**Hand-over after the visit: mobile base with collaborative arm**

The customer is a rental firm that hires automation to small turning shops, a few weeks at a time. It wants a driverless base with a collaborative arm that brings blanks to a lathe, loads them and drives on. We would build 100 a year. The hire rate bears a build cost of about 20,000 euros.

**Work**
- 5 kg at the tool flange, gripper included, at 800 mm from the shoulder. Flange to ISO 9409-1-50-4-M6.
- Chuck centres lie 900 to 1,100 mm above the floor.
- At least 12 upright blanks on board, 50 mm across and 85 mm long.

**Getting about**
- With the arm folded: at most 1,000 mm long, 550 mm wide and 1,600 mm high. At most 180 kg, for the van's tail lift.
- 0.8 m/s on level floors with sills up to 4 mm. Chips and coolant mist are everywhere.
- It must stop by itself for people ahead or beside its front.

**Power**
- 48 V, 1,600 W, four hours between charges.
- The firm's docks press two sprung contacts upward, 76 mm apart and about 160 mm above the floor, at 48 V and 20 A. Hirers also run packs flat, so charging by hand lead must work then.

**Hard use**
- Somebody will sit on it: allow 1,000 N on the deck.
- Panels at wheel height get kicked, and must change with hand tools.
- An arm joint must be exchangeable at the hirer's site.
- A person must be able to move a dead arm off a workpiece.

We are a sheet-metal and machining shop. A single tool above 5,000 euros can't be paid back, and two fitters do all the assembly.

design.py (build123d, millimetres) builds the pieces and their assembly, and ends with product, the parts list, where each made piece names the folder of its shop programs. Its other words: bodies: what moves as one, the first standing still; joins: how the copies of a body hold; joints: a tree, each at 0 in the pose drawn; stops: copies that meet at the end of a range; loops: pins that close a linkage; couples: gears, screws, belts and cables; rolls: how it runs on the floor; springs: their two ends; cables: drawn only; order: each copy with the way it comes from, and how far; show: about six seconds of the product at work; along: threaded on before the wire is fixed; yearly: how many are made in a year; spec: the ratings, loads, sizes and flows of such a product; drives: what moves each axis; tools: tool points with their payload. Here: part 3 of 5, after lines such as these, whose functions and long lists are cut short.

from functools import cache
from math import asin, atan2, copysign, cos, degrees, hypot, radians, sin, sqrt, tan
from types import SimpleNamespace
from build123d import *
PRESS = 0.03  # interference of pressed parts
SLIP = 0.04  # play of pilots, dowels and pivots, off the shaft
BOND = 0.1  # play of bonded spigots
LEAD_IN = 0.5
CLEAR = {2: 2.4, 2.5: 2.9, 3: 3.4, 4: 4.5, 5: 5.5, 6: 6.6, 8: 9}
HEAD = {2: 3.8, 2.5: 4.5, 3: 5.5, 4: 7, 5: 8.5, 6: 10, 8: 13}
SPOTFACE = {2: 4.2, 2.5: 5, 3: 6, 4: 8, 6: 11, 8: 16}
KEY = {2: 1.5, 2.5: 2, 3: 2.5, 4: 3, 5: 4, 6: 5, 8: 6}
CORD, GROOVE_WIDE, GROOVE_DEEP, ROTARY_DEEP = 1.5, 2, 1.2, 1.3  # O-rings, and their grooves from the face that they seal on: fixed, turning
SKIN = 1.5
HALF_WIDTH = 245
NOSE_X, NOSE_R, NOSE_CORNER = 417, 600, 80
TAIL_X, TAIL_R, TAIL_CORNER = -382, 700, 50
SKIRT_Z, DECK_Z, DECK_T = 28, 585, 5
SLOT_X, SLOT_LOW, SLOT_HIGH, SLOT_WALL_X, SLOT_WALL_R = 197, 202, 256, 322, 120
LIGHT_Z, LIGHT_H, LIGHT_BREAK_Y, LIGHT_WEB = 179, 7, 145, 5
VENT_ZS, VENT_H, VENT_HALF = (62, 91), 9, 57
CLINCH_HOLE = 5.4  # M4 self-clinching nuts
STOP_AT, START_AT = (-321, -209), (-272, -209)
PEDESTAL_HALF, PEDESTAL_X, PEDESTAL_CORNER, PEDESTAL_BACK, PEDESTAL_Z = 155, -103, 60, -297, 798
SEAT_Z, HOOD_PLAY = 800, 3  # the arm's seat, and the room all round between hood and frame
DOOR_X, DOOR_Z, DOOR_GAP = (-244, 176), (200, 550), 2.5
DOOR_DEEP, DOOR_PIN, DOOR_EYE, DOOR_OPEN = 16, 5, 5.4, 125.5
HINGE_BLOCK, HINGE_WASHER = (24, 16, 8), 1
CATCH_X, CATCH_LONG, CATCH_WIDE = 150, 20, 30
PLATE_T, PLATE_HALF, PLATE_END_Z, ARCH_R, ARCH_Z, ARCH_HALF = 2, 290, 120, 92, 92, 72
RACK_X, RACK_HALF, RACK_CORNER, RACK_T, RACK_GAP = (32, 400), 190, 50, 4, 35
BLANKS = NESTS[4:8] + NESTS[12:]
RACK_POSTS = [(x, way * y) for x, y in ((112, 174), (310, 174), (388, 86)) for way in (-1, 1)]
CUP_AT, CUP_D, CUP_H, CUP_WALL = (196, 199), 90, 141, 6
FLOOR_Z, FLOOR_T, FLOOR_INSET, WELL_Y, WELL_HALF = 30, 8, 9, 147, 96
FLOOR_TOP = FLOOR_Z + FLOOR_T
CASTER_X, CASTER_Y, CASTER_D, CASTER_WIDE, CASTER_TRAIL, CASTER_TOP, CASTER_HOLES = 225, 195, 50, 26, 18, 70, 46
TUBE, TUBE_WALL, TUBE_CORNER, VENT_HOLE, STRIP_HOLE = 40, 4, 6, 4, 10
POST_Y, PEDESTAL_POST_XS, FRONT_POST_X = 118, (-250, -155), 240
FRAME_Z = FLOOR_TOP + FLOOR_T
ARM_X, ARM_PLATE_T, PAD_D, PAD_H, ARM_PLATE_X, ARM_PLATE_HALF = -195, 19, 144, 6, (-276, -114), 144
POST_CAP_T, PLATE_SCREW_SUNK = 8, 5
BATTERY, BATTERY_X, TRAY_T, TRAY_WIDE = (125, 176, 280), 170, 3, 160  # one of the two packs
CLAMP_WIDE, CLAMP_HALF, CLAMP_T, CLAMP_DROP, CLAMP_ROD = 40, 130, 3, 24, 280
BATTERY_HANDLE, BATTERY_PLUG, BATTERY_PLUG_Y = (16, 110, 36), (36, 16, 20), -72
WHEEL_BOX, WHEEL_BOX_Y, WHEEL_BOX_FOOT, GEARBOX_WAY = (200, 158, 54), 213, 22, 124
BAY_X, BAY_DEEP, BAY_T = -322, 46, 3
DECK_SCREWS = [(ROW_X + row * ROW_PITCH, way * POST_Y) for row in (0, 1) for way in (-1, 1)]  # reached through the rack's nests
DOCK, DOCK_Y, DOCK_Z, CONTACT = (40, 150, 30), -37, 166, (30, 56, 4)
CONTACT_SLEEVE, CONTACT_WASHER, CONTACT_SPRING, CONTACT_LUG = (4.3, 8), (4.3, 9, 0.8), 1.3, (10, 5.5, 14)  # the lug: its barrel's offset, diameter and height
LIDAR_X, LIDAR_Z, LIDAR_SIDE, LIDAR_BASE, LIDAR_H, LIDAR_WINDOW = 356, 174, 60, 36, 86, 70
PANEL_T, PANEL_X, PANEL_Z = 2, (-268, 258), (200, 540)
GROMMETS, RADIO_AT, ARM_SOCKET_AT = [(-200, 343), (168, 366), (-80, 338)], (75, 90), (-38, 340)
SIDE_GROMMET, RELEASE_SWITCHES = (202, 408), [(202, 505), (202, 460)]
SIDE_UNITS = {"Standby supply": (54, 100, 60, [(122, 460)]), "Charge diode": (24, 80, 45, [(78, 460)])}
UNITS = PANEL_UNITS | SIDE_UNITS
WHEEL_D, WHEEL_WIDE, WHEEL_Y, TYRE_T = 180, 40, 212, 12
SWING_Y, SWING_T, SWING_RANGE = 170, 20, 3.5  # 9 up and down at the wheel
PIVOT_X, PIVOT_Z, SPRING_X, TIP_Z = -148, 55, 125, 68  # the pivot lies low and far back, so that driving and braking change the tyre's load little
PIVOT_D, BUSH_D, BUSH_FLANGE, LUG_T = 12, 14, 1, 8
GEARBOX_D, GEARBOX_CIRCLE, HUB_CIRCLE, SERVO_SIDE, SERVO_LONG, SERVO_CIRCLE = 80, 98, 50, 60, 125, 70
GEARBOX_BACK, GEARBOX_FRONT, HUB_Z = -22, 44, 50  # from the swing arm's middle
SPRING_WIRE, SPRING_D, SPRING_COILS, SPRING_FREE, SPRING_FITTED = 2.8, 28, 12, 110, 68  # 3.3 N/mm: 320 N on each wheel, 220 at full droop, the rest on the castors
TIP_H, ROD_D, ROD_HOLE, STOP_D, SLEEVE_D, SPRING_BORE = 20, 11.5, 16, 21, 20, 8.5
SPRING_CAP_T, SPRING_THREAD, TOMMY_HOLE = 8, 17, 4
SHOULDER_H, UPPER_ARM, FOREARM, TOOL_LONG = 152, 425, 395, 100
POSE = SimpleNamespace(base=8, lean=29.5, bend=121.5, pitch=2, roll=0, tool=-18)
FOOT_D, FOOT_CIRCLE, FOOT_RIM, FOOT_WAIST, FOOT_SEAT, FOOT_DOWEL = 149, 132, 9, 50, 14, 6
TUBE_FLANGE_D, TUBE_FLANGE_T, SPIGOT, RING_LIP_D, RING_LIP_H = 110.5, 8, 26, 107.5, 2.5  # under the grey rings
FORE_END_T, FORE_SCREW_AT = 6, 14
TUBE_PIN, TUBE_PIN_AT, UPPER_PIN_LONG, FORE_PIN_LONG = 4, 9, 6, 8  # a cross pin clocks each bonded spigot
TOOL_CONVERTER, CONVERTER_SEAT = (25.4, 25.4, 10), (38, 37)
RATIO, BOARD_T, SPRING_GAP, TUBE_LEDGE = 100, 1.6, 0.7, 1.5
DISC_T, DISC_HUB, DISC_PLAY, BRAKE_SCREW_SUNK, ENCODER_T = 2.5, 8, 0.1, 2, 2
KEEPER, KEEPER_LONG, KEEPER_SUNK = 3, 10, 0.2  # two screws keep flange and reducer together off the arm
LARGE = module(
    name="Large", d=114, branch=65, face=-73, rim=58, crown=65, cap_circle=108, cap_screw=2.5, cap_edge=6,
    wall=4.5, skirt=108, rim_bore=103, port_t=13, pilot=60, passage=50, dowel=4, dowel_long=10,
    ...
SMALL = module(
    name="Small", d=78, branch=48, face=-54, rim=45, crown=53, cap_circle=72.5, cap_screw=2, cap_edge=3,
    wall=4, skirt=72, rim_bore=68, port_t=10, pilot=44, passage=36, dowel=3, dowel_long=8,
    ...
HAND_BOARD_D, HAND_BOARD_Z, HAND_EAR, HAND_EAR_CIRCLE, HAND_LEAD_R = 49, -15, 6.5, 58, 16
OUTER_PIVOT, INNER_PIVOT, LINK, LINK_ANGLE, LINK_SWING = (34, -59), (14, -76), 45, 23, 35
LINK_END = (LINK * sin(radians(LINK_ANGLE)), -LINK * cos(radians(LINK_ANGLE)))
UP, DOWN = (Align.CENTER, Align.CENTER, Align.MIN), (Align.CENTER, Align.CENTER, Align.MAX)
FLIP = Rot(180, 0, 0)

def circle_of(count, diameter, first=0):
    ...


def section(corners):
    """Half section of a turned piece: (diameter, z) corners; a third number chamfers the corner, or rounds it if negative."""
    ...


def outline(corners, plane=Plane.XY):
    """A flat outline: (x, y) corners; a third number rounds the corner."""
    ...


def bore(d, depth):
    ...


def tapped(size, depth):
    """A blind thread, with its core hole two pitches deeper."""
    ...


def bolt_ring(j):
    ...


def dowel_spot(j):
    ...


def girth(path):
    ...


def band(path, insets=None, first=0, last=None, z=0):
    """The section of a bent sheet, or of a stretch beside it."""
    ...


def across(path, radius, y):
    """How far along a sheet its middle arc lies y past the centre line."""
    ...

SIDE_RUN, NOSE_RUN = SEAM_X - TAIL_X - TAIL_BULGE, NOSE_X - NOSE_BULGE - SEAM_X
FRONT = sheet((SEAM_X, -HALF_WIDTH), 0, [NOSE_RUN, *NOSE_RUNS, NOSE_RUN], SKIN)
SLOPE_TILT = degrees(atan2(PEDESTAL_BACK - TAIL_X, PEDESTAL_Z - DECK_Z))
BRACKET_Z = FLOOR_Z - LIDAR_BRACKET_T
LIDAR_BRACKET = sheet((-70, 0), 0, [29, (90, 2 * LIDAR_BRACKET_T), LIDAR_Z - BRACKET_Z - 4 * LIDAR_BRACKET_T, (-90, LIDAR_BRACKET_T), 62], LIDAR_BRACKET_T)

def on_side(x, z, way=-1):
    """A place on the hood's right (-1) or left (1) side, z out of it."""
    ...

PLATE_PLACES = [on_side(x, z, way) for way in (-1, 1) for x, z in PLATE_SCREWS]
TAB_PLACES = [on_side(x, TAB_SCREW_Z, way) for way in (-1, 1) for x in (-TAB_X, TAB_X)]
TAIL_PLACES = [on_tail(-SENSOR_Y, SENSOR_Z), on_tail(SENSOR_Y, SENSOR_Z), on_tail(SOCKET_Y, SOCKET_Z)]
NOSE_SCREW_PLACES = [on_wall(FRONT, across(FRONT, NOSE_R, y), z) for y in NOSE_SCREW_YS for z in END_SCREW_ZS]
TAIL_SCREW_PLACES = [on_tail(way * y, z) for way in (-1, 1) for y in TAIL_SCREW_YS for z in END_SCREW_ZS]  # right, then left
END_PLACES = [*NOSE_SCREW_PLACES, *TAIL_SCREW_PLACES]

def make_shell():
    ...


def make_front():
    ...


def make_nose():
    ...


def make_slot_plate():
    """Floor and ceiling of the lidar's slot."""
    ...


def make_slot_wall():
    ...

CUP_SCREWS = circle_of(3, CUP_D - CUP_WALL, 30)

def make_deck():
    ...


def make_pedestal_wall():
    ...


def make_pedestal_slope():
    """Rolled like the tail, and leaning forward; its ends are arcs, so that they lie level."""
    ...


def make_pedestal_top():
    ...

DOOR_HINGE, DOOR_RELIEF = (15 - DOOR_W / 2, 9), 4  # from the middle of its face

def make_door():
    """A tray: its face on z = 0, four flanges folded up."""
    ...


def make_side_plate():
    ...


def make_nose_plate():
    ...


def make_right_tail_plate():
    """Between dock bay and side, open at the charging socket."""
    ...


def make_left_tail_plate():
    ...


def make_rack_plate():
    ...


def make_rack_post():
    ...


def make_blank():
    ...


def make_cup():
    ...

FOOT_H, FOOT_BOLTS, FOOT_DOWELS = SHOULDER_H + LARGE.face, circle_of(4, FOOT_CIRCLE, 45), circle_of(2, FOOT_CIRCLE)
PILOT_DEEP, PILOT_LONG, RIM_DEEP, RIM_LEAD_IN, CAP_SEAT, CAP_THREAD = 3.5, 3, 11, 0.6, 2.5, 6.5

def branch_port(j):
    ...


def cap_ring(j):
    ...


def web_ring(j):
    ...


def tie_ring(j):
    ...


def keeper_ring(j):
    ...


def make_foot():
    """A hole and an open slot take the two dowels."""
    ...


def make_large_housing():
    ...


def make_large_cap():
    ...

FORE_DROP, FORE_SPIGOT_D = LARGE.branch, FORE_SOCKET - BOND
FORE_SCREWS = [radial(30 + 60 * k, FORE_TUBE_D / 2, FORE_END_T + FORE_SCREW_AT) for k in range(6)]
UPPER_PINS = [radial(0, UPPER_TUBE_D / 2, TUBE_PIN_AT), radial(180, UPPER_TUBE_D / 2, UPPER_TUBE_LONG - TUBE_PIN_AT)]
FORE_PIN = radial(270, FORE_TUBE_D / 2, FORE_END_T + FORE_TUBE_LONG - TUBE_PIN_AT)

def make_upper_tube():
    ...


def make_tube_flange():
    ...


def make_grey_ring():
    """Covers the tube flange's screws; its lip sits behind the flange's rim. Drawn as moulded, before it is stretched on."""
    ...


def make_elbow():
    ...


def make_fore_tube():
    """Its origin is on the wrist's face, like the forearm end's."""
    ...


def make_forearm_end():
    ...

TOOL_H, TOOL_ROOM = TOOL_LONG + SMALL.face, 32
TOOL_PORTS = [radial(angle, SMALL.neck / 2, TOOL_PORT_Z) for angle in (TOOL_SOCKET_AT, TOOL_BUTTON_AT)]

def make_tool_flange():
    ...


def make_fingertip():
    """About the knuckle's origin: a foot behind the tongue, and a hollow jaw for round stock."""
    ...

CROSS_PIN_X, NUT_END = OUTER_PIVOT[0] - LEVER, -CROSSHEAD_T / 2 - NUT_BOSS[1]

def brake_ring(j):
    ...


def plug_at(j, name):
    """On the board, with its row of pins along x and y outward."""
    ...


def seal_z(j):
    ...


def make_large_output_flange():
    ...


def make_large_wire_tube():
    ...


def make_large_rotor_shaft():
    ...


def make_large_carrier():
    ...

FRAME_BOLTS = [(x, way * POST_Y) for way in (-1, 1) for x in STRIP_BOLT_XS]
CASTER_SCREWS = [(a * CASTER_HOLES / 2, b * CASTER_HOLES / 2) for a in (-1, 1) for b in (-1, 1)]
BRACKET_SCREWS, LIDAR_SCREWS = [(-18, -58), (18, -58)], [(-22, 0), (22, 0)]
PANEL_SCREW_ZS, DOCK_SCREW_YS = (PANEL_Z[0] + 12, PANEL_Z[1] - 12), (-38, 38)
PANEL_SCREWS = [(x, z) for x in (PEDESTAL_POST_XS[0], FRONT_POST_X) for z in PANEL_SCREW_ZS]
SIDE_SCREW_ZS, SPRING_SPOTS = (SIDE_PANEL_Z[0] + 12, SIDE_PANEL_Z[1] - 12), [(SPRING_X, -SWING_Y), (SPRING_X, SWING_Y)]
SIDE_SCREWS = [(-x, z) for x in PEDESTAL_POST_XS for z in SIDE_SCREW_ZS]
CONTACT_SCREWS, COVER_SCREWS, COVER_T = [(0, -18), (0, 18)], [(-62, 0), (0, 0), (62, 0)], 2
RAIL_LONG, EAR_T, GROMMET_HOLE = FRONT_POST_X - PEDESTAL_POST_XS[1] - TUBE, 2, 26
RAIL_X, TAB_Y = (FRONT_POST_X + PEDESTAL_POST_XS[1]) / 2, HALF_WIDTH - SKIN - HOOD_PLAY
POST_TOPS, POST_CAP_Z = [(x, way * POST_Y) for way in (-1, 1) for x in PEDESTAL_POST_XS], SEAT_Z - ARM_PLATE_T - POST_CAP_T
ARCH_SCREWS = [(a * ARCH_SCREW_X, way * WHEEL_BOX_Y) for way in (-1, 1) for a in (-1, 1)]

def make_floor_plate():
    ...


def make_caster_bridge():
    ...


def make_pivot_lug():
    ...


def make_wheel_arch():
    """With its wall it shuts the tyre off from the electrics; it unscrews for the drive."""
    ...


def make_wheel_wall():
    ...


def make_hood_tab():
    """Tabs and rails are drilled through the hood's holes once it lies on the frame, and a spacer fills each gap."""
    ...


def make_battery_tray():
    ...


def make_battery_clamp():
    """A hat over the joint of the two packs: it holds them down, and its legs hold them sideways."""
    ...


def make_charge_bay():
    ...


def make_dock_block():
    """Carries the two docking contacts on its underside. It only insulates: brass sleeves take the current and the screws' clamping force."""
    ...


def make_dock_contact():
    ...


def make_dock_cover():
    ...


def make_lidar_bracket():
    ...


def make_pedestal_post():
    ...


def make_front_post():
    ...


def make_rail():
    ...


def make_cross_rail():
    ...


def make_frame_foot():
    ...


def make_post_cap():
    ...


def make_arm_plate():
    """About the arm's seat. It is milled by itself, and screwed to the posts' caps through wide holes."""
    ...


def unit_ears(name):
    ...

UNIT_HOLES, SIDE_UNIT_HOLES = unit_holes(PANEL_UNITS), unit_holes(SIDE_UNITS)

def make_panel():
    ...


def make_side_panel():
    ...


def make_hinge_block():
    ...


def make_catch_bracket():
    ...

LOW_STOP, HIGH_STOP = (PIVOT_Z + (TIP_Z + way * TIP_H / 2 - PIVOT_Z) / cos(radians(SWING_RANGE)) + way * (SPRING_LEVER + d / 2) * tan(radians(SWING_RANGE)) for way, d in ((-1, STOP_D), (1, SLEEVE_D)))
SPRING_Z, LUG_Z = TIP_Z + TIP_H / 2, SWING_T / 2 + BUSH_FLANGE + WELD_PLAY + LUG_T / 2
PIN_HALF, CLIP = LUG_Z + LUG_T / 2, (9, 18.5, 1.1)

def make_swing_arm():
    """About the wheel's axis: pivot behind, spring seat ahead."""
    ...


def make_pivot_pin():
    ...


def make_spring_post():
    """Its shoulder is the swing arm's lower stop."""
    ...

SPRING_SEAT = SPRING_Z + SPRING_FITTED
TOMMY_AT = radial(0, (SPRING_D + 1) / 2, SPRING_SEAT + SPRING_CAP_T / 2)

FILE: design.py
def make_spring_cap():
    """Its sleeve guides the spring, and is the swing arm's upper stop. A tommy bar holds it while its screw is turned from under the floor."""
    top = SPRING_SEAT + SPRING_CAP_T
    with BuildPart() as cap:
        revolve(section([(0, HIGH_STOP), (SLEEVE_D, HIGH_STOP), (SLEEVE_D, SPRING_SEAT), (SPRING_D + 1, SPRING_SEAT), (SPRING_D + 1, top, LEAD_IN), (0, top)]), Axis.Z)
        with Locations(Pos(0, 0, HIGH_STOP) * FLIP):
            tapped(8, SPRING_THREAD)
        with Locations(TOMMY_AT):
            bore(TOMMY_HOLE, SPRING_D + 1)
    return cap.part


def make_spring():
    return ring(SPRING_D - 2 * SPRING_WIRE, SPRING_D, 0, SPRING_FITTED)


# ---- Bought parts, to their catalogue sizes
def turned(corners):
    with BuildPart() as part:
        revolve(section(corners), Axis.Z)
    return part.part


def ring(inside, outside, low, high):
    return turned([(inside, low), (outside, low), (outside, high), (inside, high)])


def block(size, align=UP):
    with BuildPart() as part:
        Box(*size, align=align)
    return part.part


def screw(size, long, head, top, key):
    with BuildPart() as part:
        revolve(section([(0, -long), (size, -long, 0.12 * size), *head, (0, top)]), Axis.Z)
        with BuildSketch(Plane.XY.offset(top)):
            RegularPolygon(key / 2, 6, major_radius=False)
        extrude(amount=-0.4 * size, mode=Mode.SUBTRACT)
    return part.part


@cache
def socket_screw(size, long):
    return screw(size, long, [(size, 0), (HEAD[size], 0), (HEAD[size], size, 0.1 * size)], size, KEY[size])


@cache
def button_screw(size, long):
    return screw(size, long, [(size, 0), (1.9 * size, 0), (1.9 * size, 0.08 * size), (1.6 * size, 0.3 * size), (size, 0.55 * size)], 0.55 * size, KEY[size] - 0.5 * (1 + (size > 4)))


@cache
def flat_screw(size, long):
    return screw(size, long, [(size, -0.62 * size), (2.24 * size, 0)], 0, KEY[size] - 0.5)


@cache
def dowel(d, long):
    return turned([(0, 0), (d, 0, 0.1 * d), (d, long, 0.1 * d), (0, long)])


def hexagon(flats, high, hole):
    with BuildPart() as nut:
        with BuildSketch():
            RegularPolygon(flats / 2, 6, major_radius=False)
            Circle(hole / 2, mode=Mode.SUBTRACT)
        extrude(amount=high)
    return nut.part


@cache
def clinch_nut():
    return turned([(4, -0.9), (CLINCH_HOLE, -0.9), (CLINCH_HOLE, 0), (7.9, 0), (7.9, 2), (4, 2)])


def lock_nut():
    with BuildPart() as nut:
        add(hexagon(10, 5.2, 6))
        add(ring(6, 9, 5.2, 7))
    return nut.part


def o_ring(seals_in):
    with BuildPart() as seal:
        Torus((seals_in - CORD) / 2, CORD / 2)
    return seal.part


def make_clip():
    with BuildPart() as clip:
        add(ring(CLIP[0], CLIP[1], 0, CLIP[2]))
        Box(CLIP[1], 0.85 * CLIP[0], CLIP[2], align=(Align.MIN, Align.CENTER, Align.MIN), mode=Mode.SUBTRACT)
    return clip.part


def flexspline(j):
    """The reducer's output: the flexible cup on the crossed-roller bearing's outer ring."""
    top, cup = j.face + j.grip, j.spline_top - 1
    with BuildPart() as part:
        revolve(section([(j.cup_d - 2, j.flange_top), (j.reducer_d, j.flange_top), (j.reducer_d, top), (j.spline_d + 1.1, top), (j.spline_d + 1.1, j.flange_top + 2), (j.cup_d - 0.2, j.flange_top + 2), (j.cup_d - 0.2, cup), (j.cup_d - 2, cup)]), Axis.Z)
        with Locations(*bolt_ring(j)):
            Hole(CLEAR[j.bolt] / 2, -2 * j.face)
        with Locations(Pos(0, 0, j.flange_top) * FLIP), Locations(*keeper_ring(j)):
            bore(KEEPER, KEEPER_LONG - 3)
    return part.part


def circular_spline(j):
    """The reducer's rigid ring on the crossed-roller bearing's inner ring."""
    low, top = j.flange_top + 2.1, j.face + j.grip
    with BuildPart() as part:
        revolve(section([(j.cup_d, low), (j.spline_d + 1, low), (j.spline_d + 1, top), (j.spline_d - SLIP, top), (j.spline_d - SLIP, j.spline_top, LEAD_IN), (j.cup_d, j.spline_top)]), Axis.Z)
        with Locations((0, 0, j.spline_top)), Locations(*web_ring(j)):
            bore(j.web_screw, j.web_length - 2)
    return part.part


def wave_generator(j):
    return ring(j.hub_d, j.cup_d - 2.1, j.wave_z, j.spline_top - 1)


def stator(sizes, top):
    outside, inside, long = sizes
    return turned([(inside, top - long, 1), (outside, top - long, LEAD_IN), (outside, top, LEAD_IN), (inside, top, 1)])


def rotor(sizes, top, inside):
    return ring(inside, sizes[1] - 1, top - sizes[2] + 2, top - 2)


def bearing_rings(bearing):
    """The inner ring with its balls, and the outer ring with its raceway."""
    inside, outside, wide, race = bearing
    balls = lambda play: [(race + play, wide / 4), ((race + outside) / 2 - 1 + play, wide / 2), (race + play, 3 * wide / 4)]
    return (turned([(inside, 0), (race, 0), *balls(0), (race, wide), (inside, wide)]),
            turned([(outside, 0), (race + 0.1, 0), *balls(0.1), (race + 0.1, wide), (outside, wide)]))


def shaft_seal(j):
    lip, outside, low = j.seal[0], j.seal[1], j.collar_top - j.seal[2]
    return turned([(lip + 1, low), (outside, low), (outside, j.collar_top), (outside - 2, j.collar_top), (outside - 2, low + 1), (lip + 2, low + 1), (lip + 2, j.collar_top - 0.5), (lip - 0.1, j.collar_top - 1)])


def brake(j):
    """Magnet, armature and friction plate, drawn released; without current its springs pinch the disc."""
    (outside, high), inside, low = j.brake, j.hub_d + 8, j.back + 2
    with BuildPart() as body:
        room = [(inside, low + DISC_T + 0.1), (j.disc_d + 1, low + DISC_T + 0.1), (j.disc_d + 1, low - 0.1), (inside, low - 0.1)]
        revolve(section([(inside, j.back), (outside, j.back), (outside, j.back + high, LEAD_IN), (inside, j.back + high), *room]), Axis.Z)
        with Locations((0, 0, j.back + high)), Locations(*brake_ring(j)):
            bore(SPOTFACE[j.brake_screw], BRAKE_SCREW_SUNK)
            bore(CLEAR[j.brake_screw], high)
    return body.part


def brake_hub(j):
    """A hexagon, keyed by the rotor shaft's flat."""
    with BuildSketch(Plane.XY.offset(j.back)) as keyed:
        Circle((j.hub_d + BOND) / 2)
        split(bisect_by=Plane.YZ.offset(j.flat + SLIP), keep=Keep.BOTTOM)
    with BuildPart() as hub:
        with BuildSketch(Plane.XY.offset(j.back)):
            RegularPolygon(j.hub_flats / 2, 6, major_radius=False)
        extrude(amount=DISC_HUB)
        extrude(keyed.sketch, DISC_HUB, mode=Mode.SUBTRACT)
    return hub.part


def brake_disc(j):
    """Floats along the hub, so that it finds its own place between armature and friction plate."""
    with BuildPart() as disc:
        with BuildSketch(Plane.XY.offset(j.back + 2)):
            Circle(j.disc_d / 2)
            RegularPolygon((j.hub_flats + DISC_PLAY) / 2, 6, major_radius=False, mode=Mode.SUBTRACT)
        extrude(amount=DISC_T)
    return disc.part


def motor_ring(j):
    """Dished, so that both encoders' tracks lie side by side under the board."""
    low, hub, (outside, inside) = j.back + DISC_HUB, j.hub_d + 4, j.rings
    return turned([(j.hub_d, low), (hub, low), (hub, j.shaft_end - 1), (outside, j.shaft_end - 1), (outside, j.ring_top), (inside + 1, j.ring_top), (inside + 1, j.shaft_end), (j.hub_d, j.shaft_end)])


def output_ring(j):
    low, (inside, _, _, hub) = j.ring_top - ENCODER_T, j.tail
    return turned([(inside, low), (j.rings[1], low), (j.rings[1], j.ring_top), (hub, j.ring_top), (hub, j.tail_z), (inside, j.tail_z)])


def pillar(j):
    with BuildPart() as post:
        with BuildSketch():
            RegularPolygon(HEAD[j.tie] / 2, 6, major_radius=False)
        extrude(amount=j.pillar)
        Cylinder(j.tie / 2, 6, align=DOWN)
        with Locations((0, 0, j.pillar)):
            bore(j.tie, 8)
    return post.part


def make_tool_plug():
    with BuildPart() as plug:
        revolve(section([(0, 2), (13, 2), (13, 17, -4), (0, 17)]), Axis.Z)
        with Locations(PLUG_TAIL):
            Cone(5, 3.2, 30, align=UP)
    return plug.part


PLUG_TAIL = Plane((0, 0, 10), z_dir=(-1, 1, 0)).location


def make_contact_lug():
    """A ring lug whose crimp barrel stands upright."""
    (inside, outside, t), (offset, barrel, high) = CONTACT_WASHER, CONTACT_LUG
    with BuildPart() as lug:
        with BuildSketch():
            Circle(outside / 2)
            SlotCenterPoint((offset / 2, 0), (offset, 0), barrel + 1)
            Circle(inside / 2, mode=Mode.SUBTRACT)
        extrude(amount=t)
        with Locations((offset, 0)):
            Cylinder(barrel / 2, high, align=UP)
    return lug.part


def make_wheel_hub():
    rim, low = WHEEL_D - 2 * TYRE_T, WHEEL_Y - SWING_Y - WHEEL_WIDE / 2
    with BuildPart() as hub:
        revolve(section([(31.5, HUB_Z, LEAD_IN), (rim - 12, HUB_Z, -4), (rim - 12, low), (rim, low), (rim, low + WHEEL_WIDE), (rim - 12, low + WHEEL_WIDE), (rim - 16, HUB_Z + 6), (31.5, HUB_Z + 6)]), Axis.Z)
        with Locations(*circle_of(6, HUB_CIRCLE)):
            Hole(CLEAR[6] / 2, WHEEL_D)
    return hub.part


def make_tyre():
    rim, low = WHEEL_D - 2 * TYRE_T, WHEEL_Y - SWING_Y - WHEEL_WIDE / 2
    return turned([(rim, low), (WHEEL_D, low, -5), (WHEEL_D, low + WHEEL_WIDE, -5), (rim, low + WHEEL_WIDE)])


def make_gearbox():
    body, seat = GEARBOX_D - SLIP, SWING_T / 2
    with BuildPart() as case:
        outside = [(body, GEARBOX_BACK, 1), (body, seat), (112, seat), (112, seat + 8, 1), (body, seat + 8), (body, GEARBOX_FRONT, 1)]
        revolve(section([*outside, (64.1, GEARBOX_FRONT), (64.1, 26), (24.1, 26), (24.1, GEARBOX_BACK + 3.5), (50, GEARBOX_BACK + 3.5), (50, GEARBOX_BACK)]), Axis.Z)
        with Locations(*circle_of(6, GEARBOX_CIRCLE)):
            Hole(CLEAR[6] / 2, WHEEL_D)
        with Locations(Pos(0, 0, GEARBOX_BACK) * FLIP), Locations(*circle_of(4, SERVO_CIRCLE, 45)):
            bore(4, 10)
    return case.part


def make_gearbox_flange():
    with BuildPart() as flange:
        revolve(section([(0, 26.1), (64, 26.1), (64, HUB_Z, LEAD_IN), (31.5 - SLIP, HUB_Z), (31.5 - SLIP, HUB_Z + 4, LEAD_IN), (0, HUB_Z + 4)]), Axis.Z)
        with Locations((0, 0, HUB_Z)), Locations(*circle_of(6, HUB_CIRCLE)):
            bore(6, 12)
    return flange.part


def make_gearbox_sun():
    with BuildPart() as sun:
        revolve(section([(14, GEARBOX_BACK + 4), (24, GEARBOX_BACK + 4), (24, 25.9), (0, 25.9), (0, 9), (14, 9)]), Axis.Z)
        with Locations((7, 0, 9)):
            Box(4.6, 5, -GEARBOX_BACK + 5, align=DOWN, mode=Mode.SUBTRACT)
    return sun.part


def make_servo_shaft():
    with BuildPart() as shaft:
        revolve(section([(0, -36.9), (14, -36.9), (14, 31, LEAD_IN), (0, 31)]), Axis.Z)
        with Locations((6.5, 0, 17)):
            Box(5, 5, 20)  # DIN 6885 key 5 x 5 x 20
    return shaft.part


def make_servo():
    with BuildPart() as servo:
        with BuildSketch():
            RectangleRounded(SERVO_SIDE, SERVO_SIDE, 4)
        extrude(amount=-SERVO_LONG)
        with Locations(*circle_of(4, SERVO_CIRCLE + 10, 45)), Locations((0, 0, -8)):
            bore(22, SERVO_LONG)
        with Locations(*circle_of(4, SERVO_CIRCLE, 45)):
            bore(CLEAR[4], 8)
        Cylinder(25 - SLIP / 2, 3, align=UP)
        with Locations((0, SERVO_SIDE / 2, 30 - SERVO_LONG)):
            Box(26, 20, 30)
        with Locations((0, SERVO_SIDE / 2 + 15, 60 - SERVO_LONG)):
            Box(12, 40, 4)  # the brake's release lever
        with Locations((0, 0, 3)):
            bore(14.1, 40)
    return servo.part


def make_caster_plate():
    with BuildPart() as plate:
        with BuildSketch(Plane.XY.offset(CASTER_TOP)):
            RectangleRounded(CASTER_HOLES + 14, CASTER_HOLES + 14, 6)
            with Locations(*CASTER_SCREWS):
                Circle(CLEAR[5] / 2, mode=Mode.SUBTRACT)
        extrude(amount=-2.5)
        revolve(section([(0, CASTER_TOP - 15), (16, CASTER_TOP - 15), (16, CASTER_TOP - 12), (10, CASTER_TOP - 12), (10, CASTER_TOP), (0, CASTER_TOP)]), Axis.Z)
    return plate.part


def make_caster_fork():
    axle, top = CASTER_D / 2, CASTER_TOP - 8
    with BuildPart() as fork:
        extrude(outline([(13, top), (-20, top), (-CASTER_TRAIL - 9, axle - 8, 7), (-CASTER_TRAIL + 7, axle - 8, 7)], Plane.XZ), CASTER_WIDE / 2 + 3, both=True)
        with Locations((0, 0, top - 3.9)):
            Box(2 * CASTER_D, CASTER_WIDE + 1, CASTER_D, align=DOWN, mode=Mode.SUBTRACT)
        add(ring(0, 42, top - 3.9, CASTER_TOP - 2.55))
        Hole(5.05, 2 * CASTER_TOP)
        with Locations(Plane.XZ), Locations((-CASTER_TRAIL, axle)):
            Cylinder(3, CASTER_WIDE + 9)
    return fork.part


def make_battery():
    with BuildPart() as pack:
        Box(*BATTERY, align=UP)
        fillet(pack.edges().filter_by(Axis.Z), 8)
        thick, long, high = BATTERY_HANDLE
        with BuildSketch(Plane.YZ), Locations((0, BATTERY[2])):
            RectangleRounded(long, 2 * high, 14)
            RectangleRounded(long - 16, 2 * high - 16, 6, mode=Mode.SUBTRACT)
        extrude(amount=thick / 2, both=True)
        with Locations((0, BATTERY_PLUG_Y, BATTERY[2])):
            Box(*BATTERY_PLUG, align=UP)
    return pack.part


def make_lidar_base():
    with BuildPart() as base:
        Box(LIDAR_SIDE, LIDAR_SIDE, LIDAR_BASE, align=UP)
        fillet(base.edges().filter_by(Axis.Z), 5)
        with Locations(FLIP), Locations(*LIDAR_SCREWS):
            bore(3, 7)
    return base.part


def make_lidar_head():
    return turned([(0, LIDAR_BASE), (LIDAR_SIDE - 8, LIDAR_BASE), (LIDAR_SIDE - 4, LIDAR_H - 4), (LIDAR_SIDE - 4, LIDAR_H, -2), (0, LIDAR_H)])


def make_light_strip():
    with BuildPart() as strip:
        extrude(band(FRONT, (SKIN, SKIN + 5), NOSE_RUN + 2, girth(FRONT) - NOSE_RUN - 2, LIGHT_Z - LIGHT_H), 2 * LIGHT_H, dir=(0, 0, 1))
    return strip.part


def make_filter_mat():
    first, last = (across(FRONT, NOSE_R, way * (VENT_HALF + 12)) for way in (-1, 1))
    with BuildPart() as mat:
        extrude(band(FRONT, (SKIN, SKIN + 6), first, last, VENT_ZS[0] - 14), VENT_ZS[1] - VENT_ZS[0] + 28, dir=(0, 0, 1))
    return mat.part


def panel_device(head):
    """A 22 mm panel device: its threaded barrel, and its head above z = 0."""
    return turned([(0, -DEVICE_LONG), (18, -DEVICE_LONG), (18, -16), (22, -16), (22, 0), *head])


DEVICE_LONG, TERMINAL_H, ARM_PLUG_END = 42, 4, 56


def make_joint_selector():
    with BuildPart() as switch:
        add(panel_device([(30, 0), (30, 6, 1), (24, 6), (24, 10), (0, 10)]))
        Box(6, 22, 22, align=UP)
    return switch.part


def make_grommet():
    rim = GROMMET_HOLE + 3
    return turned([(20, -PANEL_T - 2), (rim, -PANEL_T - 2), (rim, -PANEL_T), (GROMMET_HOLE, -PANEL_T), (GROMMET_HOLE, 0), (rim, 0), (rim, 2), (20, 2)])

def panel_unit(name):
    """A boxed unit with two mounting ears, and a row of plug-in terminals at each end of its face."""
    wide, high, deep, _ = UNITS[name]
    with BuildPart() as unit:
        Box(wide, high, deep, align=UP)
        fillet(unit.edges().filter_by(Axis.Z), 2)
        Box(min(16, wide - 4), high + 22, EAR_T, align=UP)
        with Locations(*unit_ears(name)):
            Hole(CLEAR[4] / 2)
        with Locations((0, high / 2 - 8, deep), (0, 8 - high / 2, deep)):
            Box(wide - 4, 10, TERMINAL_H, align=UP)
    return unit.part


# ---- Places
FOOT = Pos(ARM_X, 0, SEAT_Z)
OUT1 = FOOT * Pos(0, 0, SHOULDER_H)
CASE1 = OUT1 * Rot(0, 0, POSE.base - 90)
OUT2 = CASE1 * branch_port(LARGE) * Pos(0, 0, -LARGE.face)
CASE2 = OUT2 * Rot(0, 0, 90 + POSE.lean)
CASE3 = CASE2 * Pos(UPPER_ARM, 0, 0) * Rot(0, 0, 180)
OUT3 = CASE3 * Rot(0, 0, 180 - POSE.bend)
ELBOW = OUT3 * Pos(0, 0, LARGE.face)
CASE4 = ELBOW * Pos(FOREARM, 0, -FORE_DROP) * Rot(0, 180, 0)
OUT4 = CASE4 * Rot(0, 0, -90 - POSE.pitch)
CASE5 = OUT4 * Pos(0, 0, SMALL.face) * branch_port(SMALL).inverse()
OUT5 = CASE5 * Rot(0, 0, 180 + POSE.roll)
CASE6 = OUT5 * Pos(0, 0, SMALL.face) * branch_port(SMALL).inverse()
OUT6 = CASE6 * Rot(0, 0, POSE.tool - 90)
TOOL = OUT6 * Pos(0, 0, SMALL.face)
HAND = TOOL * Pos(0, 0, -TOOL_H)
LARGE_CASES, LARGE_OUTS = [CASE1, CASE2, CASE3], [OUT1, OUT2, OUT3]
SMALL_CASES, SMALL_OUTS = [CASE4, CASE5, CASE6], [OUT4, OUT5, OUT6]
TUBE_ENDS = [case * branch_port(LARGE) for case in (CASE2, CASE3)]
FORE_END = CASE4 * branch_port(SMALL)
FINGERS = [HAND, HAND * Rot(0, 0, 180)]
OUTER_AT, INNER_AT = Pos(OUTER_PIVOT[0], 0, OUTER_PIVOT[1]), Pos(INNER_PIVOT[0], 0, INNER_PIVOT[1])
LINK_TO = Pos(LINK_END[0], 0, LINK_END[1])
DOOR = on_side(sum(DOOR_X) / 2, sum(DOOR_Z) / 2) * FLIP
KNUCKLES = [finger * INNER_AT * LINK_TO for finger in FINGERS]
CROSSHEAD = HAND * Pos(0, 0, OUTER_PIVOT[1])
SLIDERS = [finger * Pos(CROSS_PIN_X, 0, OUTER_PIVOT[1]) for finger in FINGERS]
HAND_BOARD_AT = HAND * Pos(0, 0, HAND_BOARD_Z)
UPPER_TUBE = TUBE_ENDS[0] * Pos(0, 0, TUBE_FLANGE_T)
TOOL_SUPPLY = TOOL * Pos(0, 0, -CONVERTER_SEAT[1])
ACROSS = Rot(90, 0, 0)  # z toward -y, y up
SIDES = (-1, 1)  # right, left
HINGE_X, HINGE_Y = sum(DOOR_X) / 2 + DOOR_HINGE[0], DOOR_HINGE[1] - HALF_WIDTH
HINGES = [Pos(HINGE_X, HINGE_Y, DOOR_Z[0] + DOOR_GAP), Pos(HINGE_X, HINGE_Y, DOOR_Z[1] - DOOR_GAP) * Rot(0, 180, 0)]
DOORWAYS = [Location(), Pos(0, 0, sum(DOOR_Z)) * FLIP]  # the left door is the right one turned over
DOOR_HINGES = [way * place for way in DOORWAYS for place in HINGES]
CATCHES = [way * Pos(CATCH_X, SKIN - HALF_WIDTH, sum(DOOR_Z) / 2) * Rot(-90, 0, 0) for way in DOORWAYS]
BUTTONS = [Pos(*STOP_AT, DECK_Z), Pos(*START_AT, DECK_Z)]
CASTERS = [Pos(a * CASTER_X, way * CASTER_Y, 0) for way in SIDES for a in (-1, 1)]
AXLES = [Plane((0, way * SWING_Y, WHEEL_D / 2), x_dir=(-way, 0, 0), z_dir=(0, way, 0)).location for way in SIDES]
PIVOTS = [Plane((PIVOT_X, way * SWING_Y, PIVOT_Z), x_dir=(-way, 0, 0), z_dir=(0, way, 0)).location for way in SIDES]
SPRINGS = [Pos(*spot) for spot in SPRING_SPOTS]
PANEL = Pos(0, -POST_Y - TUBE / 2 - PANEL_T, 0) * ACROSS
SIDE_PANEL = Rot(0, 0, 180) * PANEL
ARM_SOCKET = PANEL * Pos(*ARM_SOCKET_AT, -PANEL_T) * FLIP
RELEASE_PLACES = [SIDE_PANEL * Pos(*spot) for spot in RELEASE_SWITCHES]
DOCK_AT = Pos(BAY_X - DOCK[0] / 2, DOCK_Y, DOCK_Z)
STUDS = [DOCK_AT * Pos(x, y + dy, DOCK[2]) for y in DOCK_SCREW_YS for x, dy in CONTACT_SCREWS]
LUGS = STUDS[1::2]
STUD_SEATS = [stud * Pos(0, 0, CONTACT_WASHER[2] * (k % 2)) for k, stud in enumerate(STUDS)]
DOCK_FACE = Plane((BAY_X - DOCK[0], DOCK_Y, DOCK_Z + DOCK[2] / 2), x_dir=(0, -1, 0), z_dir=(-1, 0, 0)).location
RADIO = Plane((BAY_X, *RADIO_AT), x_dir=(0, -1, 0), z_dir=(-1, 0, 0)).location
LIDAR = Pos(LIDAR_X, 0, LIDAR_Z)
BATTERIES = [Pos(BATTERY_X + way * BATTERY[0] / 2, 0, FLOOR_TOP + TRAY_T) for way in (-1, 1)]
CLAMP_Z, RAIL_Z = FLOOR_TOP + TRAY_T + BATTERY[2], DECK_Z - DECK_T - TUBE / 2
RACK_TOP = DECK_Z + 2 * RACK_T + RACK_GAP


def spread(places, spots, z=0, turn=Location()):
    """Each of the spots on each of the places."""
    return [place * Pos(*spot, z) * turn for place in places for spot in spots]


def lifted(places, z, turn=Location()):
    return spread(places, [(0, 0)], z, turn)


def unit_places(name):
    return spread([SIDE_PANEL if name in SIDE_UNITS else PANEL], UNITS[name][3])


UNIT_SCREWS = [*spread([PANEL], UNIT_HOLES, EAR_T), *spread([SIDE_PANEL], SIDE_UNIT_HOLES, EAR_T)]
CASES = [*[(LARGE, case) for case in LARGE_CASES], *[(SMALL, case) for case in SMALL_CASES]]


def bearing_places(j, cases):
    return [case * Pos(0, 0, z) for case in cases for z in (j.spring_z + SPRING_GAP, j.wall_z)]


def plug_places(cases, *kinds):
    return [case * plug_at(j, kind) for j, case in cases for kind in kinds]


def at_each(places, piece):
    return [place * piece for place in places]


if __name__ == "__main__":
    fingertip = make_fingertip()
    assembly = Compound(children=[
        # Chassis
        Pos(0, 0, FLOOR_Z) * make_floor_plate(),  # Floor plate-1
        *at_each(lifted(CASTERS, FLOOR_TOP, ACROSS), make_caster_bridge()),  # Caster bridge
        *at_each([pivot * Pos(0, 0, z) for pivot in PIVOTS for z in (-LUG_Z, LUG_Z)], make_pivot_lug()),  # Pivot lug
        *at_each(lifted(TAB_PLACES, TAB_Y - HALF_WIDTH), make_hood_tab()),  # Hood tab
        Pos(BATTERY_X, 0, FLOOR_TOP) * ACROSS * make_battery_tray(),  # Battery tray-1
        make_charge_bay(),  # Charge bay-1
        *at_each(CASTERS, make_caster_plate()),  # Caster plate
        *at_each(CASTERS, make_caster_fork()),  # Caster fork
        *at_each(spread(CASTERS, [(-CASTER_TRAIL, 0)], CASTER_D / 2, ACROSS), turned([(6.1, -CASTER_WIDE / 2), (CASTER_D, -CASTER_WIDE / 2, -4), (CASTER_D, CASTER_WIDE / 2, -4), (6.1, CASTER_WIDE / 2)])),  # Caster wheel
        *at_each(spread(CASTERS, CASTER_SCREWS, CASTER_TOP - 2.5, FLIP), button_screw(5, 8)),  # Caster screw
        # Wheel drives
        *at_each([Pos(0, way * SWING_Y, WHEEL_D / 2) * ACROSS for way in SIDES], make_swing_arm()),  # Swing arm
        *at_each([pivot * turn * Pos(0, 0, SWING_T / 2) for pivot in PIVOTS for turn in (Location(), FLIP)], turned([(PIVOT_D + 0.03, -8), (BUSH_D + PRESS, -8, 0.3), (BUSH_D + PRESS, 0), (20, 0), (20, BUSH_FLANGE), (PIVOT_D + 0.03, BUSH_FLANGE)])),  # Pivot bush
        *at_each(PIVOTS, make_pivot_pin()),  # Pivot pin
        *at_each(lifted(PIVOTS, -PIN_HALF - 0.2 - CLIP[2], Rot(0, 0, -90)), make_clip()),  # Pivot clip
        *at_each(SPRINGS, make_spring_post()),  # Spring post
        *at_each(lifted(SPRINGS, SPRING_Z), make_spring()),  # Spring
        *at_each(SPRINGS, make_spring_cap()),  # Spring cap
        *at_each(lifted(SPRINGS, FLOOR_Z, FLIP), flat_screw(8, 80)),  # Spring screw
        *at_each(AXLES, make_gearbox()),  # Wheel gearbox
        *at_each(AXLES, make_gearbox_flange()),  # Wheel gearbox flange
        *at_each(AXLES, make_gearbox_sun()),  # Wheel gearbox sun
        *at_each(spread(AXLES, circle_of(6, GEARBOX_CIRCLE), SWING_T / 2 + 8), socket_screw(6, 20)),  # Gearbox screw
        *at_each(lifted(AXLES, GEARBOX_BACK), make_servo()),  # Wheel servo
        *at_each(lifted(AXLES, GEARBOX_BACK), make_servo_shaft()),  # Wheel servo shaft
        *at_each(spread(AXLES, circle_of(4, SERVO_CIRCLE, 45), GEARBOX_BACK - 8, FLIP), socket_screw(4, 16)),  # Servo screw
        *at_each(AXLES, make_wheel_hub()),  # Wheel hub
        *at_each(AXLES, make_tyre()),  # Tyre
        *at_each(spread(AXLES, circle_of(6, HUB_CIRCLE), HUB_Z + 6), socket_screw(6, 16)),  # Wheel screw
        *at_each([Pos(0, way * WHEEL_BOX_Y, FLOOR_TOP) * ACROSS for way in SIDES], make_wheel_arch()),  # Wheel arch
        *at_each([Pos(0, way * (WHEEL_BOX_Y - (WHEEL_BOX[2] + SKIN) / 2), FLOOR_TOP) * ACROSS for way in SIDES], make_wheel_wall()),  # Wheel wall
        *at_each(spread([Location()], ARCH_SCREWS, FLOOR_TOP + SKIN), socket_screw(5, 10)),  # Arch screw
        # Frame
        *at_each([Pos(0, way * POST_Y, FLOOR_TOP) for way in SIDES], make_frame_foot()),  # Frame foot
        *at_each([Pos(x, way * POST_Y, FRAME_Z) * Rot(0, 0, 90 + 90 * way) for way in SIDES for x in PEDESTAL_POST_XS], make_pedestal_post()),  # Pedestal post
        *at_each([Pos(FRONT_POST_X, way * POST_Y, FRAME_Z) for way in SIDES], make_front_post()),  # Front post
        *at_each([Plane((RAIL_X - RAIL_LONG / 2, way * POST_Y, RAIL_Z), x_dir=(0, -1, 0), z_dir=(1, 0, 0)).location for way in SIDES], make_rail()),  # Rail
        *at_each([Pos(x, POST_Y - TUBE / 2, RAIL_Z) * ACROSS for x in (*PEDESTAL_POST_XS, FRONT_POST_X)], make_cross_rail()),  # Cross rail
        *at_each(spread([Location()], POST_TOPS, POST_CAP_Z), make_post_cap()),  # Post cap
        FOOT * make_arm_plate(),  # Arm plate-1
        *at_each(spread([Location()], POST_TOPS, SEAT_Z - PAD_H - PLATE_SCREW_SUNK), button_screw(8, 16)),  # Arm plate screw
        *at_each(spread([Location()], FRAME_BOLTS, FRAME_Z), socket_screw(8, 16)),  # Frame screw
        # Supply and controls
        *at_each(BATTERIES, make_battery()),  # Battery
        Pos(BATTERY_X, 0, CLAMP_Z) * Rot(0, 0, 90) * ACROSS * make_battery_clamp(),  # Battery clamp-1
        *at_each([Pos(BATTERY_X, way * POST_Y, FLOOR_TOP + 1 + CLAMP_ROD) for way in SIDES], ring(0, 6, -CLAMP_ROD, 0)),  # Clamp rod
        *at_each([Pos(BATTERY_X, way * POST_Y, CLAMP_Z - CLAMP_DROP + CLAMP_T) for way in SIDES], lock_nut()),  # Clamp nut
        DOCK_AT * make_dock_block(),  # Dock block-1
        *at_each(spread([DOCK_AT], [(0, y) for y in DOCK_SCREW_YS], -CONTACT[2], FLIP), make_dock_contact()),  # Dock contact
        *at_each(lifted(STUDS, -DOCK[2] - CONTACT[2], FLIP), flat_screw(4, 45)),  # Contact screw
        *at_each(STUDS, ring(*CONTACT_SLEEVE, -DOCK[2], 0)),  # Contact sleeve
        *at_each(LUGS, make_contact_lug()),  # Contact lug
        *at_each(STUD_SEATS, ring(*CONTACT_WASHER[:2], 0, CONTACT_WASHER[2])),  # Contact washer
        *at_each(lifted(STUD_SEATS, CONTACT_WASHER[2]), ring(*CONTACT_WASHER[:2], 0, CONTACT_SPRING)),  # Contact spring washer
        *at_each(lifted(STUD_SEATS, CONTACT_WASHER[2] + CONTACT_SPRING), hexagon(7, 3.2, 4)),  # Contact nut
        DOCK_FACE * make_dock_cover(),  # Dock cover-1
        *at_each(spread([DOCK_FACE], COVER_SCREWS, COVER_T), button_screw(4, 12)),  # Dock cover screw
        *at_each(spread([DOCK_FACE], [(y, 0) for y in DOCK_SCREW_YS], -DOCK[0] - BAY_T, FLIP), socket_screw(5, 16)),  # Dock screw
        Plane((LIDAR_X, 0, BRACKET_Z), x_dir=(0, 1, 0), z_dir=(1, 0, 0)).location * make_lidar_bracket(),  # Lidar bracket-1
        *at_each(spread([Pos(LIDAR_X, 0)], BRACKET_SCREWS, BRACKET_Z, FLIP), button_screw(5, 10)),  # Bracket screw
        LIDAR * make_lidar_base(),  # Lidar base-1
        LIDAR * make_lidar_head(),  # Lidar head-1
        *at_each(spread([LIDAR], LIDAR_SCREWS, -LIDAR_BRACKET.t, FLIP), socket_screw(3, 8)),  # Lidar screw
        PANEL * make_panel(),  # Panel-1
        SIDE_PANEL * make_side_panel(),  # Side panel-1
        *at_each([*spread([PANEL], PANEL_SCREWS), *spread([SIDE_PANEL], SIDE_SCREWS)], button_screw(4, 8)),  # Panel screw
        *at_each([*spread([PANEL], GROMMETS), SIDE_PANEL * Pos(*SIDE_GROMMET)], make_grommet()),  # Grommet
        *at_each(unit_places("Arm controller"), panel_unit("Arm controller")),  # Arm controller
        *at_each(unit_places("Navigation computer"), panel_unit("Navigation computer")),  # Navigation computer
        *at_each(unit_places("Charge relay"), panel_unit("Charge relay")),  # Charge relay
        *at_each(unit_places("Isolator"), panel_unit("Isolator")),  # Isolator
        *at_each(unit_places("Wheel driver"), panel_unit("Wheel driver")),  # Wheel driver
        *at_each(unit_places("Converter"), panel_unit("Converter")),  # Converter
        *at_each(unit_places("Safety controller"), panel_unit("Safety controller")),  # Safety controller
        *at_each(unit_places("Brake fuse"), panel_unit("Brake fuse")),  # Brake fuse
        *at_each(unit_places("Standby supply"), panel_unit("Standby supply")),  # Standby supply
        *at_each(unit_places("Contactor"), panel_unit("Contactor")),  # Contactor
        *at_each(unit_places("Main fuse"), panel_unit("Main fuse")),  # Main fuse
        *at_each(unit_places("Charge diode"), panel_unit("Charge diode")),  # Charge diode
        *at_each(unit_places("Terminal block"), panel_unit("Terminal block")),  # Terminal block
        *at_each(UNIT_SCREWS, button_screw(4, 6)),  # Unit screw
        *at_each(lifted(UNIT_SCREWS, -EAR_T - PANEL_T, FLIP), clinch_nut()),  # Panel nut
        RELEASE_PLACES[0] * panel_device([(30, 0), (30, 12, 1), (24, 12), (24, 9), (0, 9)]),  # Release button-1
        RELEASE_PLACES[1] * make_joint_selector(),  # Joint selector-1
        ARM_SOCKET * panel_device([(27, 0), (27, 3), (20, 3), (20, 15), (0, 15)]),  # Arm socket-1
        ARM_SOCKET * turned([(20, 5), (26, 5, 1), (26, 25), (22, 27), (22, ARM_PLUG_END, -3), (0, ARM_PLUG_END), (0, 15), (20, 15)]),  # Arm plug-1
        RADIO * panel_unit("Radio"),  # Radio-1
        *at_each(spread([RADIO], unit_ears("Radio"), EAR_T), button_screw(4, 8)),  # Radio screw
        *at_each(spread([RADIO], unit_ears("Radio"), -BAY_T, FLIP), clinch_nut()),  # Bay nut
        # Hood
        make_shell(),  # Shell-1
        make_front(),  # Front-1
        make_nose(),  # Nose-1
        *at_each([Pos(0, 0, SLOT_LOW - SKIN), Pos(0, 0, SLOT_HIGH)], make_slot_plate()),  # Slot plate
        Pos(0, 0, SLOT_LOW) * make_slot_wall(),  # Slot wall-1
        Pos(0, 0, DECK_Z) * make_deck(),  # Deck-1
        Pos(0, 0, DECK_Z) * make_pedestal_wall(),  # Pedestal wall-1
        Pos(TAIL_X, 0, DECK_Z) * Rot(0, SLOPE_TILT, 0) * make_pedestal_slope(),  # Pedestal slope-1
        Pos(0, 0, PEDESTAL_Z) * make_pedestal_top(),  # Pedestal top-1
        *at_each(spread([Location()], DECK_SCREWS, DECK_Z), flat_screw(4, 10)),  # Deck screw
        *at_each(lifted(TAB_PLACES, -SKIN), ring(CLEAR[4], 12, -HOOD_PLAY, 0)),  # Hood spacer
        *at_each(TAB_PLACES, button_screw(4, 12)),  # Hood screw
        *at_each([way * DOOR for way in DOORWAYS], make_door()),  # Door
        *at_each(lifted(DOOR_HINGES, -HINGE_WASHER), make_hinge_block()),  # Hinge block
        *at_each(lifted([DOOR_HINGES[0], DOOR_HINGES[3]], -HINGE_WASHER), ring(5.3, 10, 0, HINGE_WASHER)),  # Hinge washer
        *at_each(lifted(DOOR_HINGES, -HINGE_WASHER - HINGE_BLOCK[2]), dowel(DOOR_PIN, 16)),  # Hinge pin
        *at_each(spread(DOORWAYS, [(0, SKIN - HALF_WIDTH)], sum(DOOR_Z) / 2), make_catch_bracket()),  # Catch bracket
        *at_each(CATCHES, turned([(0, 0), (12, 0, LEAD_IN), (12, CATCH_LONG), (4, CATCH_LONG), (4, CATCH_LONG - 8), (0, CATCH_LONG - 8)])),  # Door catch
        *at_each(lifted(CATCHES, CATCH_LONG + SKIN), button_screw(4, 8)),  # Catch screw
        *at_each([on_side(0, 0, way) for way in SIDES], make_side_plate()),  # Side plate
        *at_each(lifted(PLATE_PLACES, -SKIN, FLIP), clinch_nut()),  # Clinch nut
        *at_each(lifted(PLATE_PLACES, PLATE_T), button_screw(4, 8)),  # Side plate screw
        make_nose_plate(),  # Nose plate-1
        make_right_tail_plate(),  # Right tail plate-1
        make_left_tail_plate(),  # Left tail plate-1
        *at_each(lifted(NOSE_SCREW_PLACES, -SKIN - 0.02, FLIP), clinch_nut()),  # Nose nut
        *at_each(lifted(TAIL_SCREW_PLACES, -SKIN - 0.02, FLIP), clinch_nut()),  # Tail nut
        *at_each(lifted(END_PLACES, PLATE_T), button_screw(4, 8)),  # End plate screw
        make_light_strip(),  # Light strip-1
        make_filter_mat(),  # Filter mat-1
        BUTTONS[0] * panel_device([(29, 0), (29, 6), (36, 12), (40, 13), (40, 19, -3), (24, 22), (0, 22)]),  # Stop button-1
        BUTTONS[1] * panel_device([(30, 0), (30, 6, 1), (24, 6), (24, 12, -2), (0, 12)]),  # Start button-1
        *at_each(TAIL_PLACES[:2], panel_device([(25, 0), (25, 1.5, LEAD_IN), (18, 1.5), (18, 0.5), (0, 0.5)])),  # Range sensor
        TAIL_PLACES[2] * panel_device([(31, 0), (31, 2.5, 1), (17, 2.5), (17, -10), (0, -10)]),  # Charge socket-1
        *at_each([*lifted(BUTTONS, -DECK_T, FLIP), *lifted(TAIL_PLACES, -SKIN - 0.14, FLIP), *lifted([*RELEASE_PLACES, ARM_SOCKET], -PANEL_T, FLIP)], ring(22, 28, 0, 6)),  # Locking ring
        # Rack
        *at_each([Pos(0, 0, DECK_Z), Pos(0, 0, RACK_TOP - RACK_T)], make_rack_plate()),  # Rack plate
        *at_each(spread([Location()], RACK_POSTS, DECK_Z + RACK_T), make_rack_post()),  # Rack post
        *at_each(spread([Location()], RACK_POSTS, RACK_TOP), socket_screw(4, 50)),  # Rack screw
        *at_each(spread([Location()], RACK_POSTS, DECK_Z - DECK_T, FLIP), clinch_nut()),  # Deck nut
        *at_each(spread([Location()], BLANKS, DECK_Z), make_blank()),  # Blank
        Pos(*CUP_AT, DECK_Z) * make_cup(),  # Cup-1
        *at_each(spread([Pos(*CUP_AT)], CUP_SCREWS, DECK_Z - DECK_T, FLIP), socket_screw(3, 10)),  # Cup screw
        # Arm links
        FOOT * make_foot(),  # Foot-1
        *at_each(spread([FOOT], FOOT_BOLTS, FOOT_SEAT), socket_screw(8, 30)),  # Foot screw
        *at_each(spread([FOOT], FOOT_DOWELS, -10), dowel(FOOT_DOWEL, 16)),  # Foot dowel
        *at_each(TUBE_ENDS, make_tube_flange()),  # Tube flange
        UPPER_TUBE * make_upper_tube(),  # Upper tube-1
        *at_each([UPPER_TUBE * spot * FLIP for spot in UPPER_PINS], dowel(TUBE_PIN, UPPER_PIN_LONG)),  # Upper tube pin
        *at_each(TUBE_ENDS, make_grey_ring()),  # Grey ring
        *at_each(spread(TUBE_ENDS, bolt_ring(LARGE), TUBE_FLANGE_T), socket_screw(LARGE.bolt, 16)),  # Tube flange screw
        *at_each(spread(TUBE_ENDS, [dowel_spot(LARGE)], -LARGE.dowel_long / 2), dowel(LARGE.dowel, LARGE.dowel_long)),  # Tube flange dowel
        ELBOW * make_elbow(),  # Elbow-1
        FORE_END * make_fore_tube(),  # Fore tube-1
        FORE_END * FORE_PIN * FLIP * dowel(TUBE_PIN, FORE_PIN_LONG),  # Fore tube pin-1
        FORE_END * make_forearm_end(),  # Forearm end-1
        *at_each(spread([FORE_END], bolt_ring(SMALL), FORE_END_T), socket_screw(SMALL.bolt, 12)),  # Forearm end screw
        FORE_END * Pos(*dowel_spot(SMALL), -SMALL.dowel_long / 2) * dowel(SMALL.dowel, SMALL.dowel_long),  # Forearm end dowel-1
        *at_each([FORE_END * spot for spot in FORE_SCREWS], flat_screw(3, 10)),  # Fore tube screw
        TOOL * make_tool_flange(),  # Tool flange-1
        TOOL_SUPPLY * block(TOOL_CONVERTER),  # Tool converter-1
        TOOL * TOOL_PORTS[0] * turned([(0, -12), (12, -12), (12, 2), (0, 2)]),  # Tool socket-1
        TOOL * TOOL_PORTS[0] * make_tool_plug(),  # Tool plug-1
        TOOL * TOOL_PORTS[1] * turned([(0, -12), (12, -12), (12, 1.5, LEAD_IN), (9, 1.5), (9, 2.5, LEAD_IN), (0, 2.5)]),  # Teach button-1
        *at_each(LARGE_CASES, make_large_housing()),  # Large housing
        *at_each(LARGE_CASES, make_large_cap()),  # Large cap
        *at_each(lifted(LARGE_CASES, LARGE.rim - 2.5), o_ring(LARGE.rim_bore)),  # Large cap seal
        *at_each(spread(LARGE_CASES, cap_ring(LARGE), LARGE.rim + CAP_SEAT), socket_screw(LARGE.cap_screw, 8)),  # Large cap screw
        *at_each(LARGE_OUTS, make_large_output_flange()),  # Large output flange
        *at_each(LARGE_OUTS, make_large_wire_tube()),  # Large wire tube
        *at_each(lifted(LARGE_OUTS, seal_z(LARGE)), o_ring(LARGE.skirt)),  # Large output seal
        *at_each(LARGE_OUTS, shaft_seal(LARGE)),  # Large shaft seal
        *at_each(spread(LARGE_OUTS, [dowel_spot(LARGE)], LARGE.face - LARGE.dowel_long / 2), dowel(LARGE.dowel, LARGE.dowel_long)),  # Large dowel
        *at_each(LARGE_OUTS, flexspline(LARGE)),  # Large flexspline
        *at_each(LARGE_CASES, circular_spline(LARGE)),  # Large circular spline
        *at_each(LARGE_CASES, wave_generator(LARGE)),  # Large wave generator
        *at_each(spread(LARGE_OUTS, bolt_ring(LARGE), LARGE.face + LARGE.grip), socket_screw(LARGE.bolt, LARGE.bolt_length)),  # Large output screw
        *at_each(spread(LARGE_OUTS, keeper_ring(LARGE), LARGE.face + KEEPER_SUNK, FLIP), flat_screw(KEEPER, KEEPER_LONG)),  # Large keeper screw
        *at_each(spread(LARGE_CASES, web_ring(LARGE), LARGE.web_seat), socket_screw(LARGE.web_screw, LARGE.web_length)),  # Large web screw
        *at_each(LARGE_CASES, ring(LARGE.shoulder_d, LARGE.bearing[1] - 0.4, LARGE.spring_z, LARGE.spring_z + SPRING_GAP)),  # Large wave spring
        *at_each(LARGE_CASES, make_large_rotor_shaft()),  # Large rotor shaft
        *at_each(LARGE_CASES, rotor(LARGE.stator, LARGE.stator_top, LARGE.rotor_bore)),  # Large rotor
        *at_each(bearing_places(LARGE, LARGE_CASES), bearing_rings(LARGE.bearing)[0]),  # Large bearing inner
        *at_each(bearing_places(LARGE, LARGE_CASES), bearing_rings(LARGE.bearing)[1]),  # Large bearing outer
        *at_each(LARGE_CASES, make_large_carrier()),  # Large carrier
        *at_each(LARGE_CASES, stator(LARGE.stator, LARGE.stator_top)),  # Large stator
        *at_each(spread(LARGE_CASES, tie_ring(LARGE), LARGE.back), socket_screw(LARGE.tie, LARGE.tie_length)),  # Large tie screw
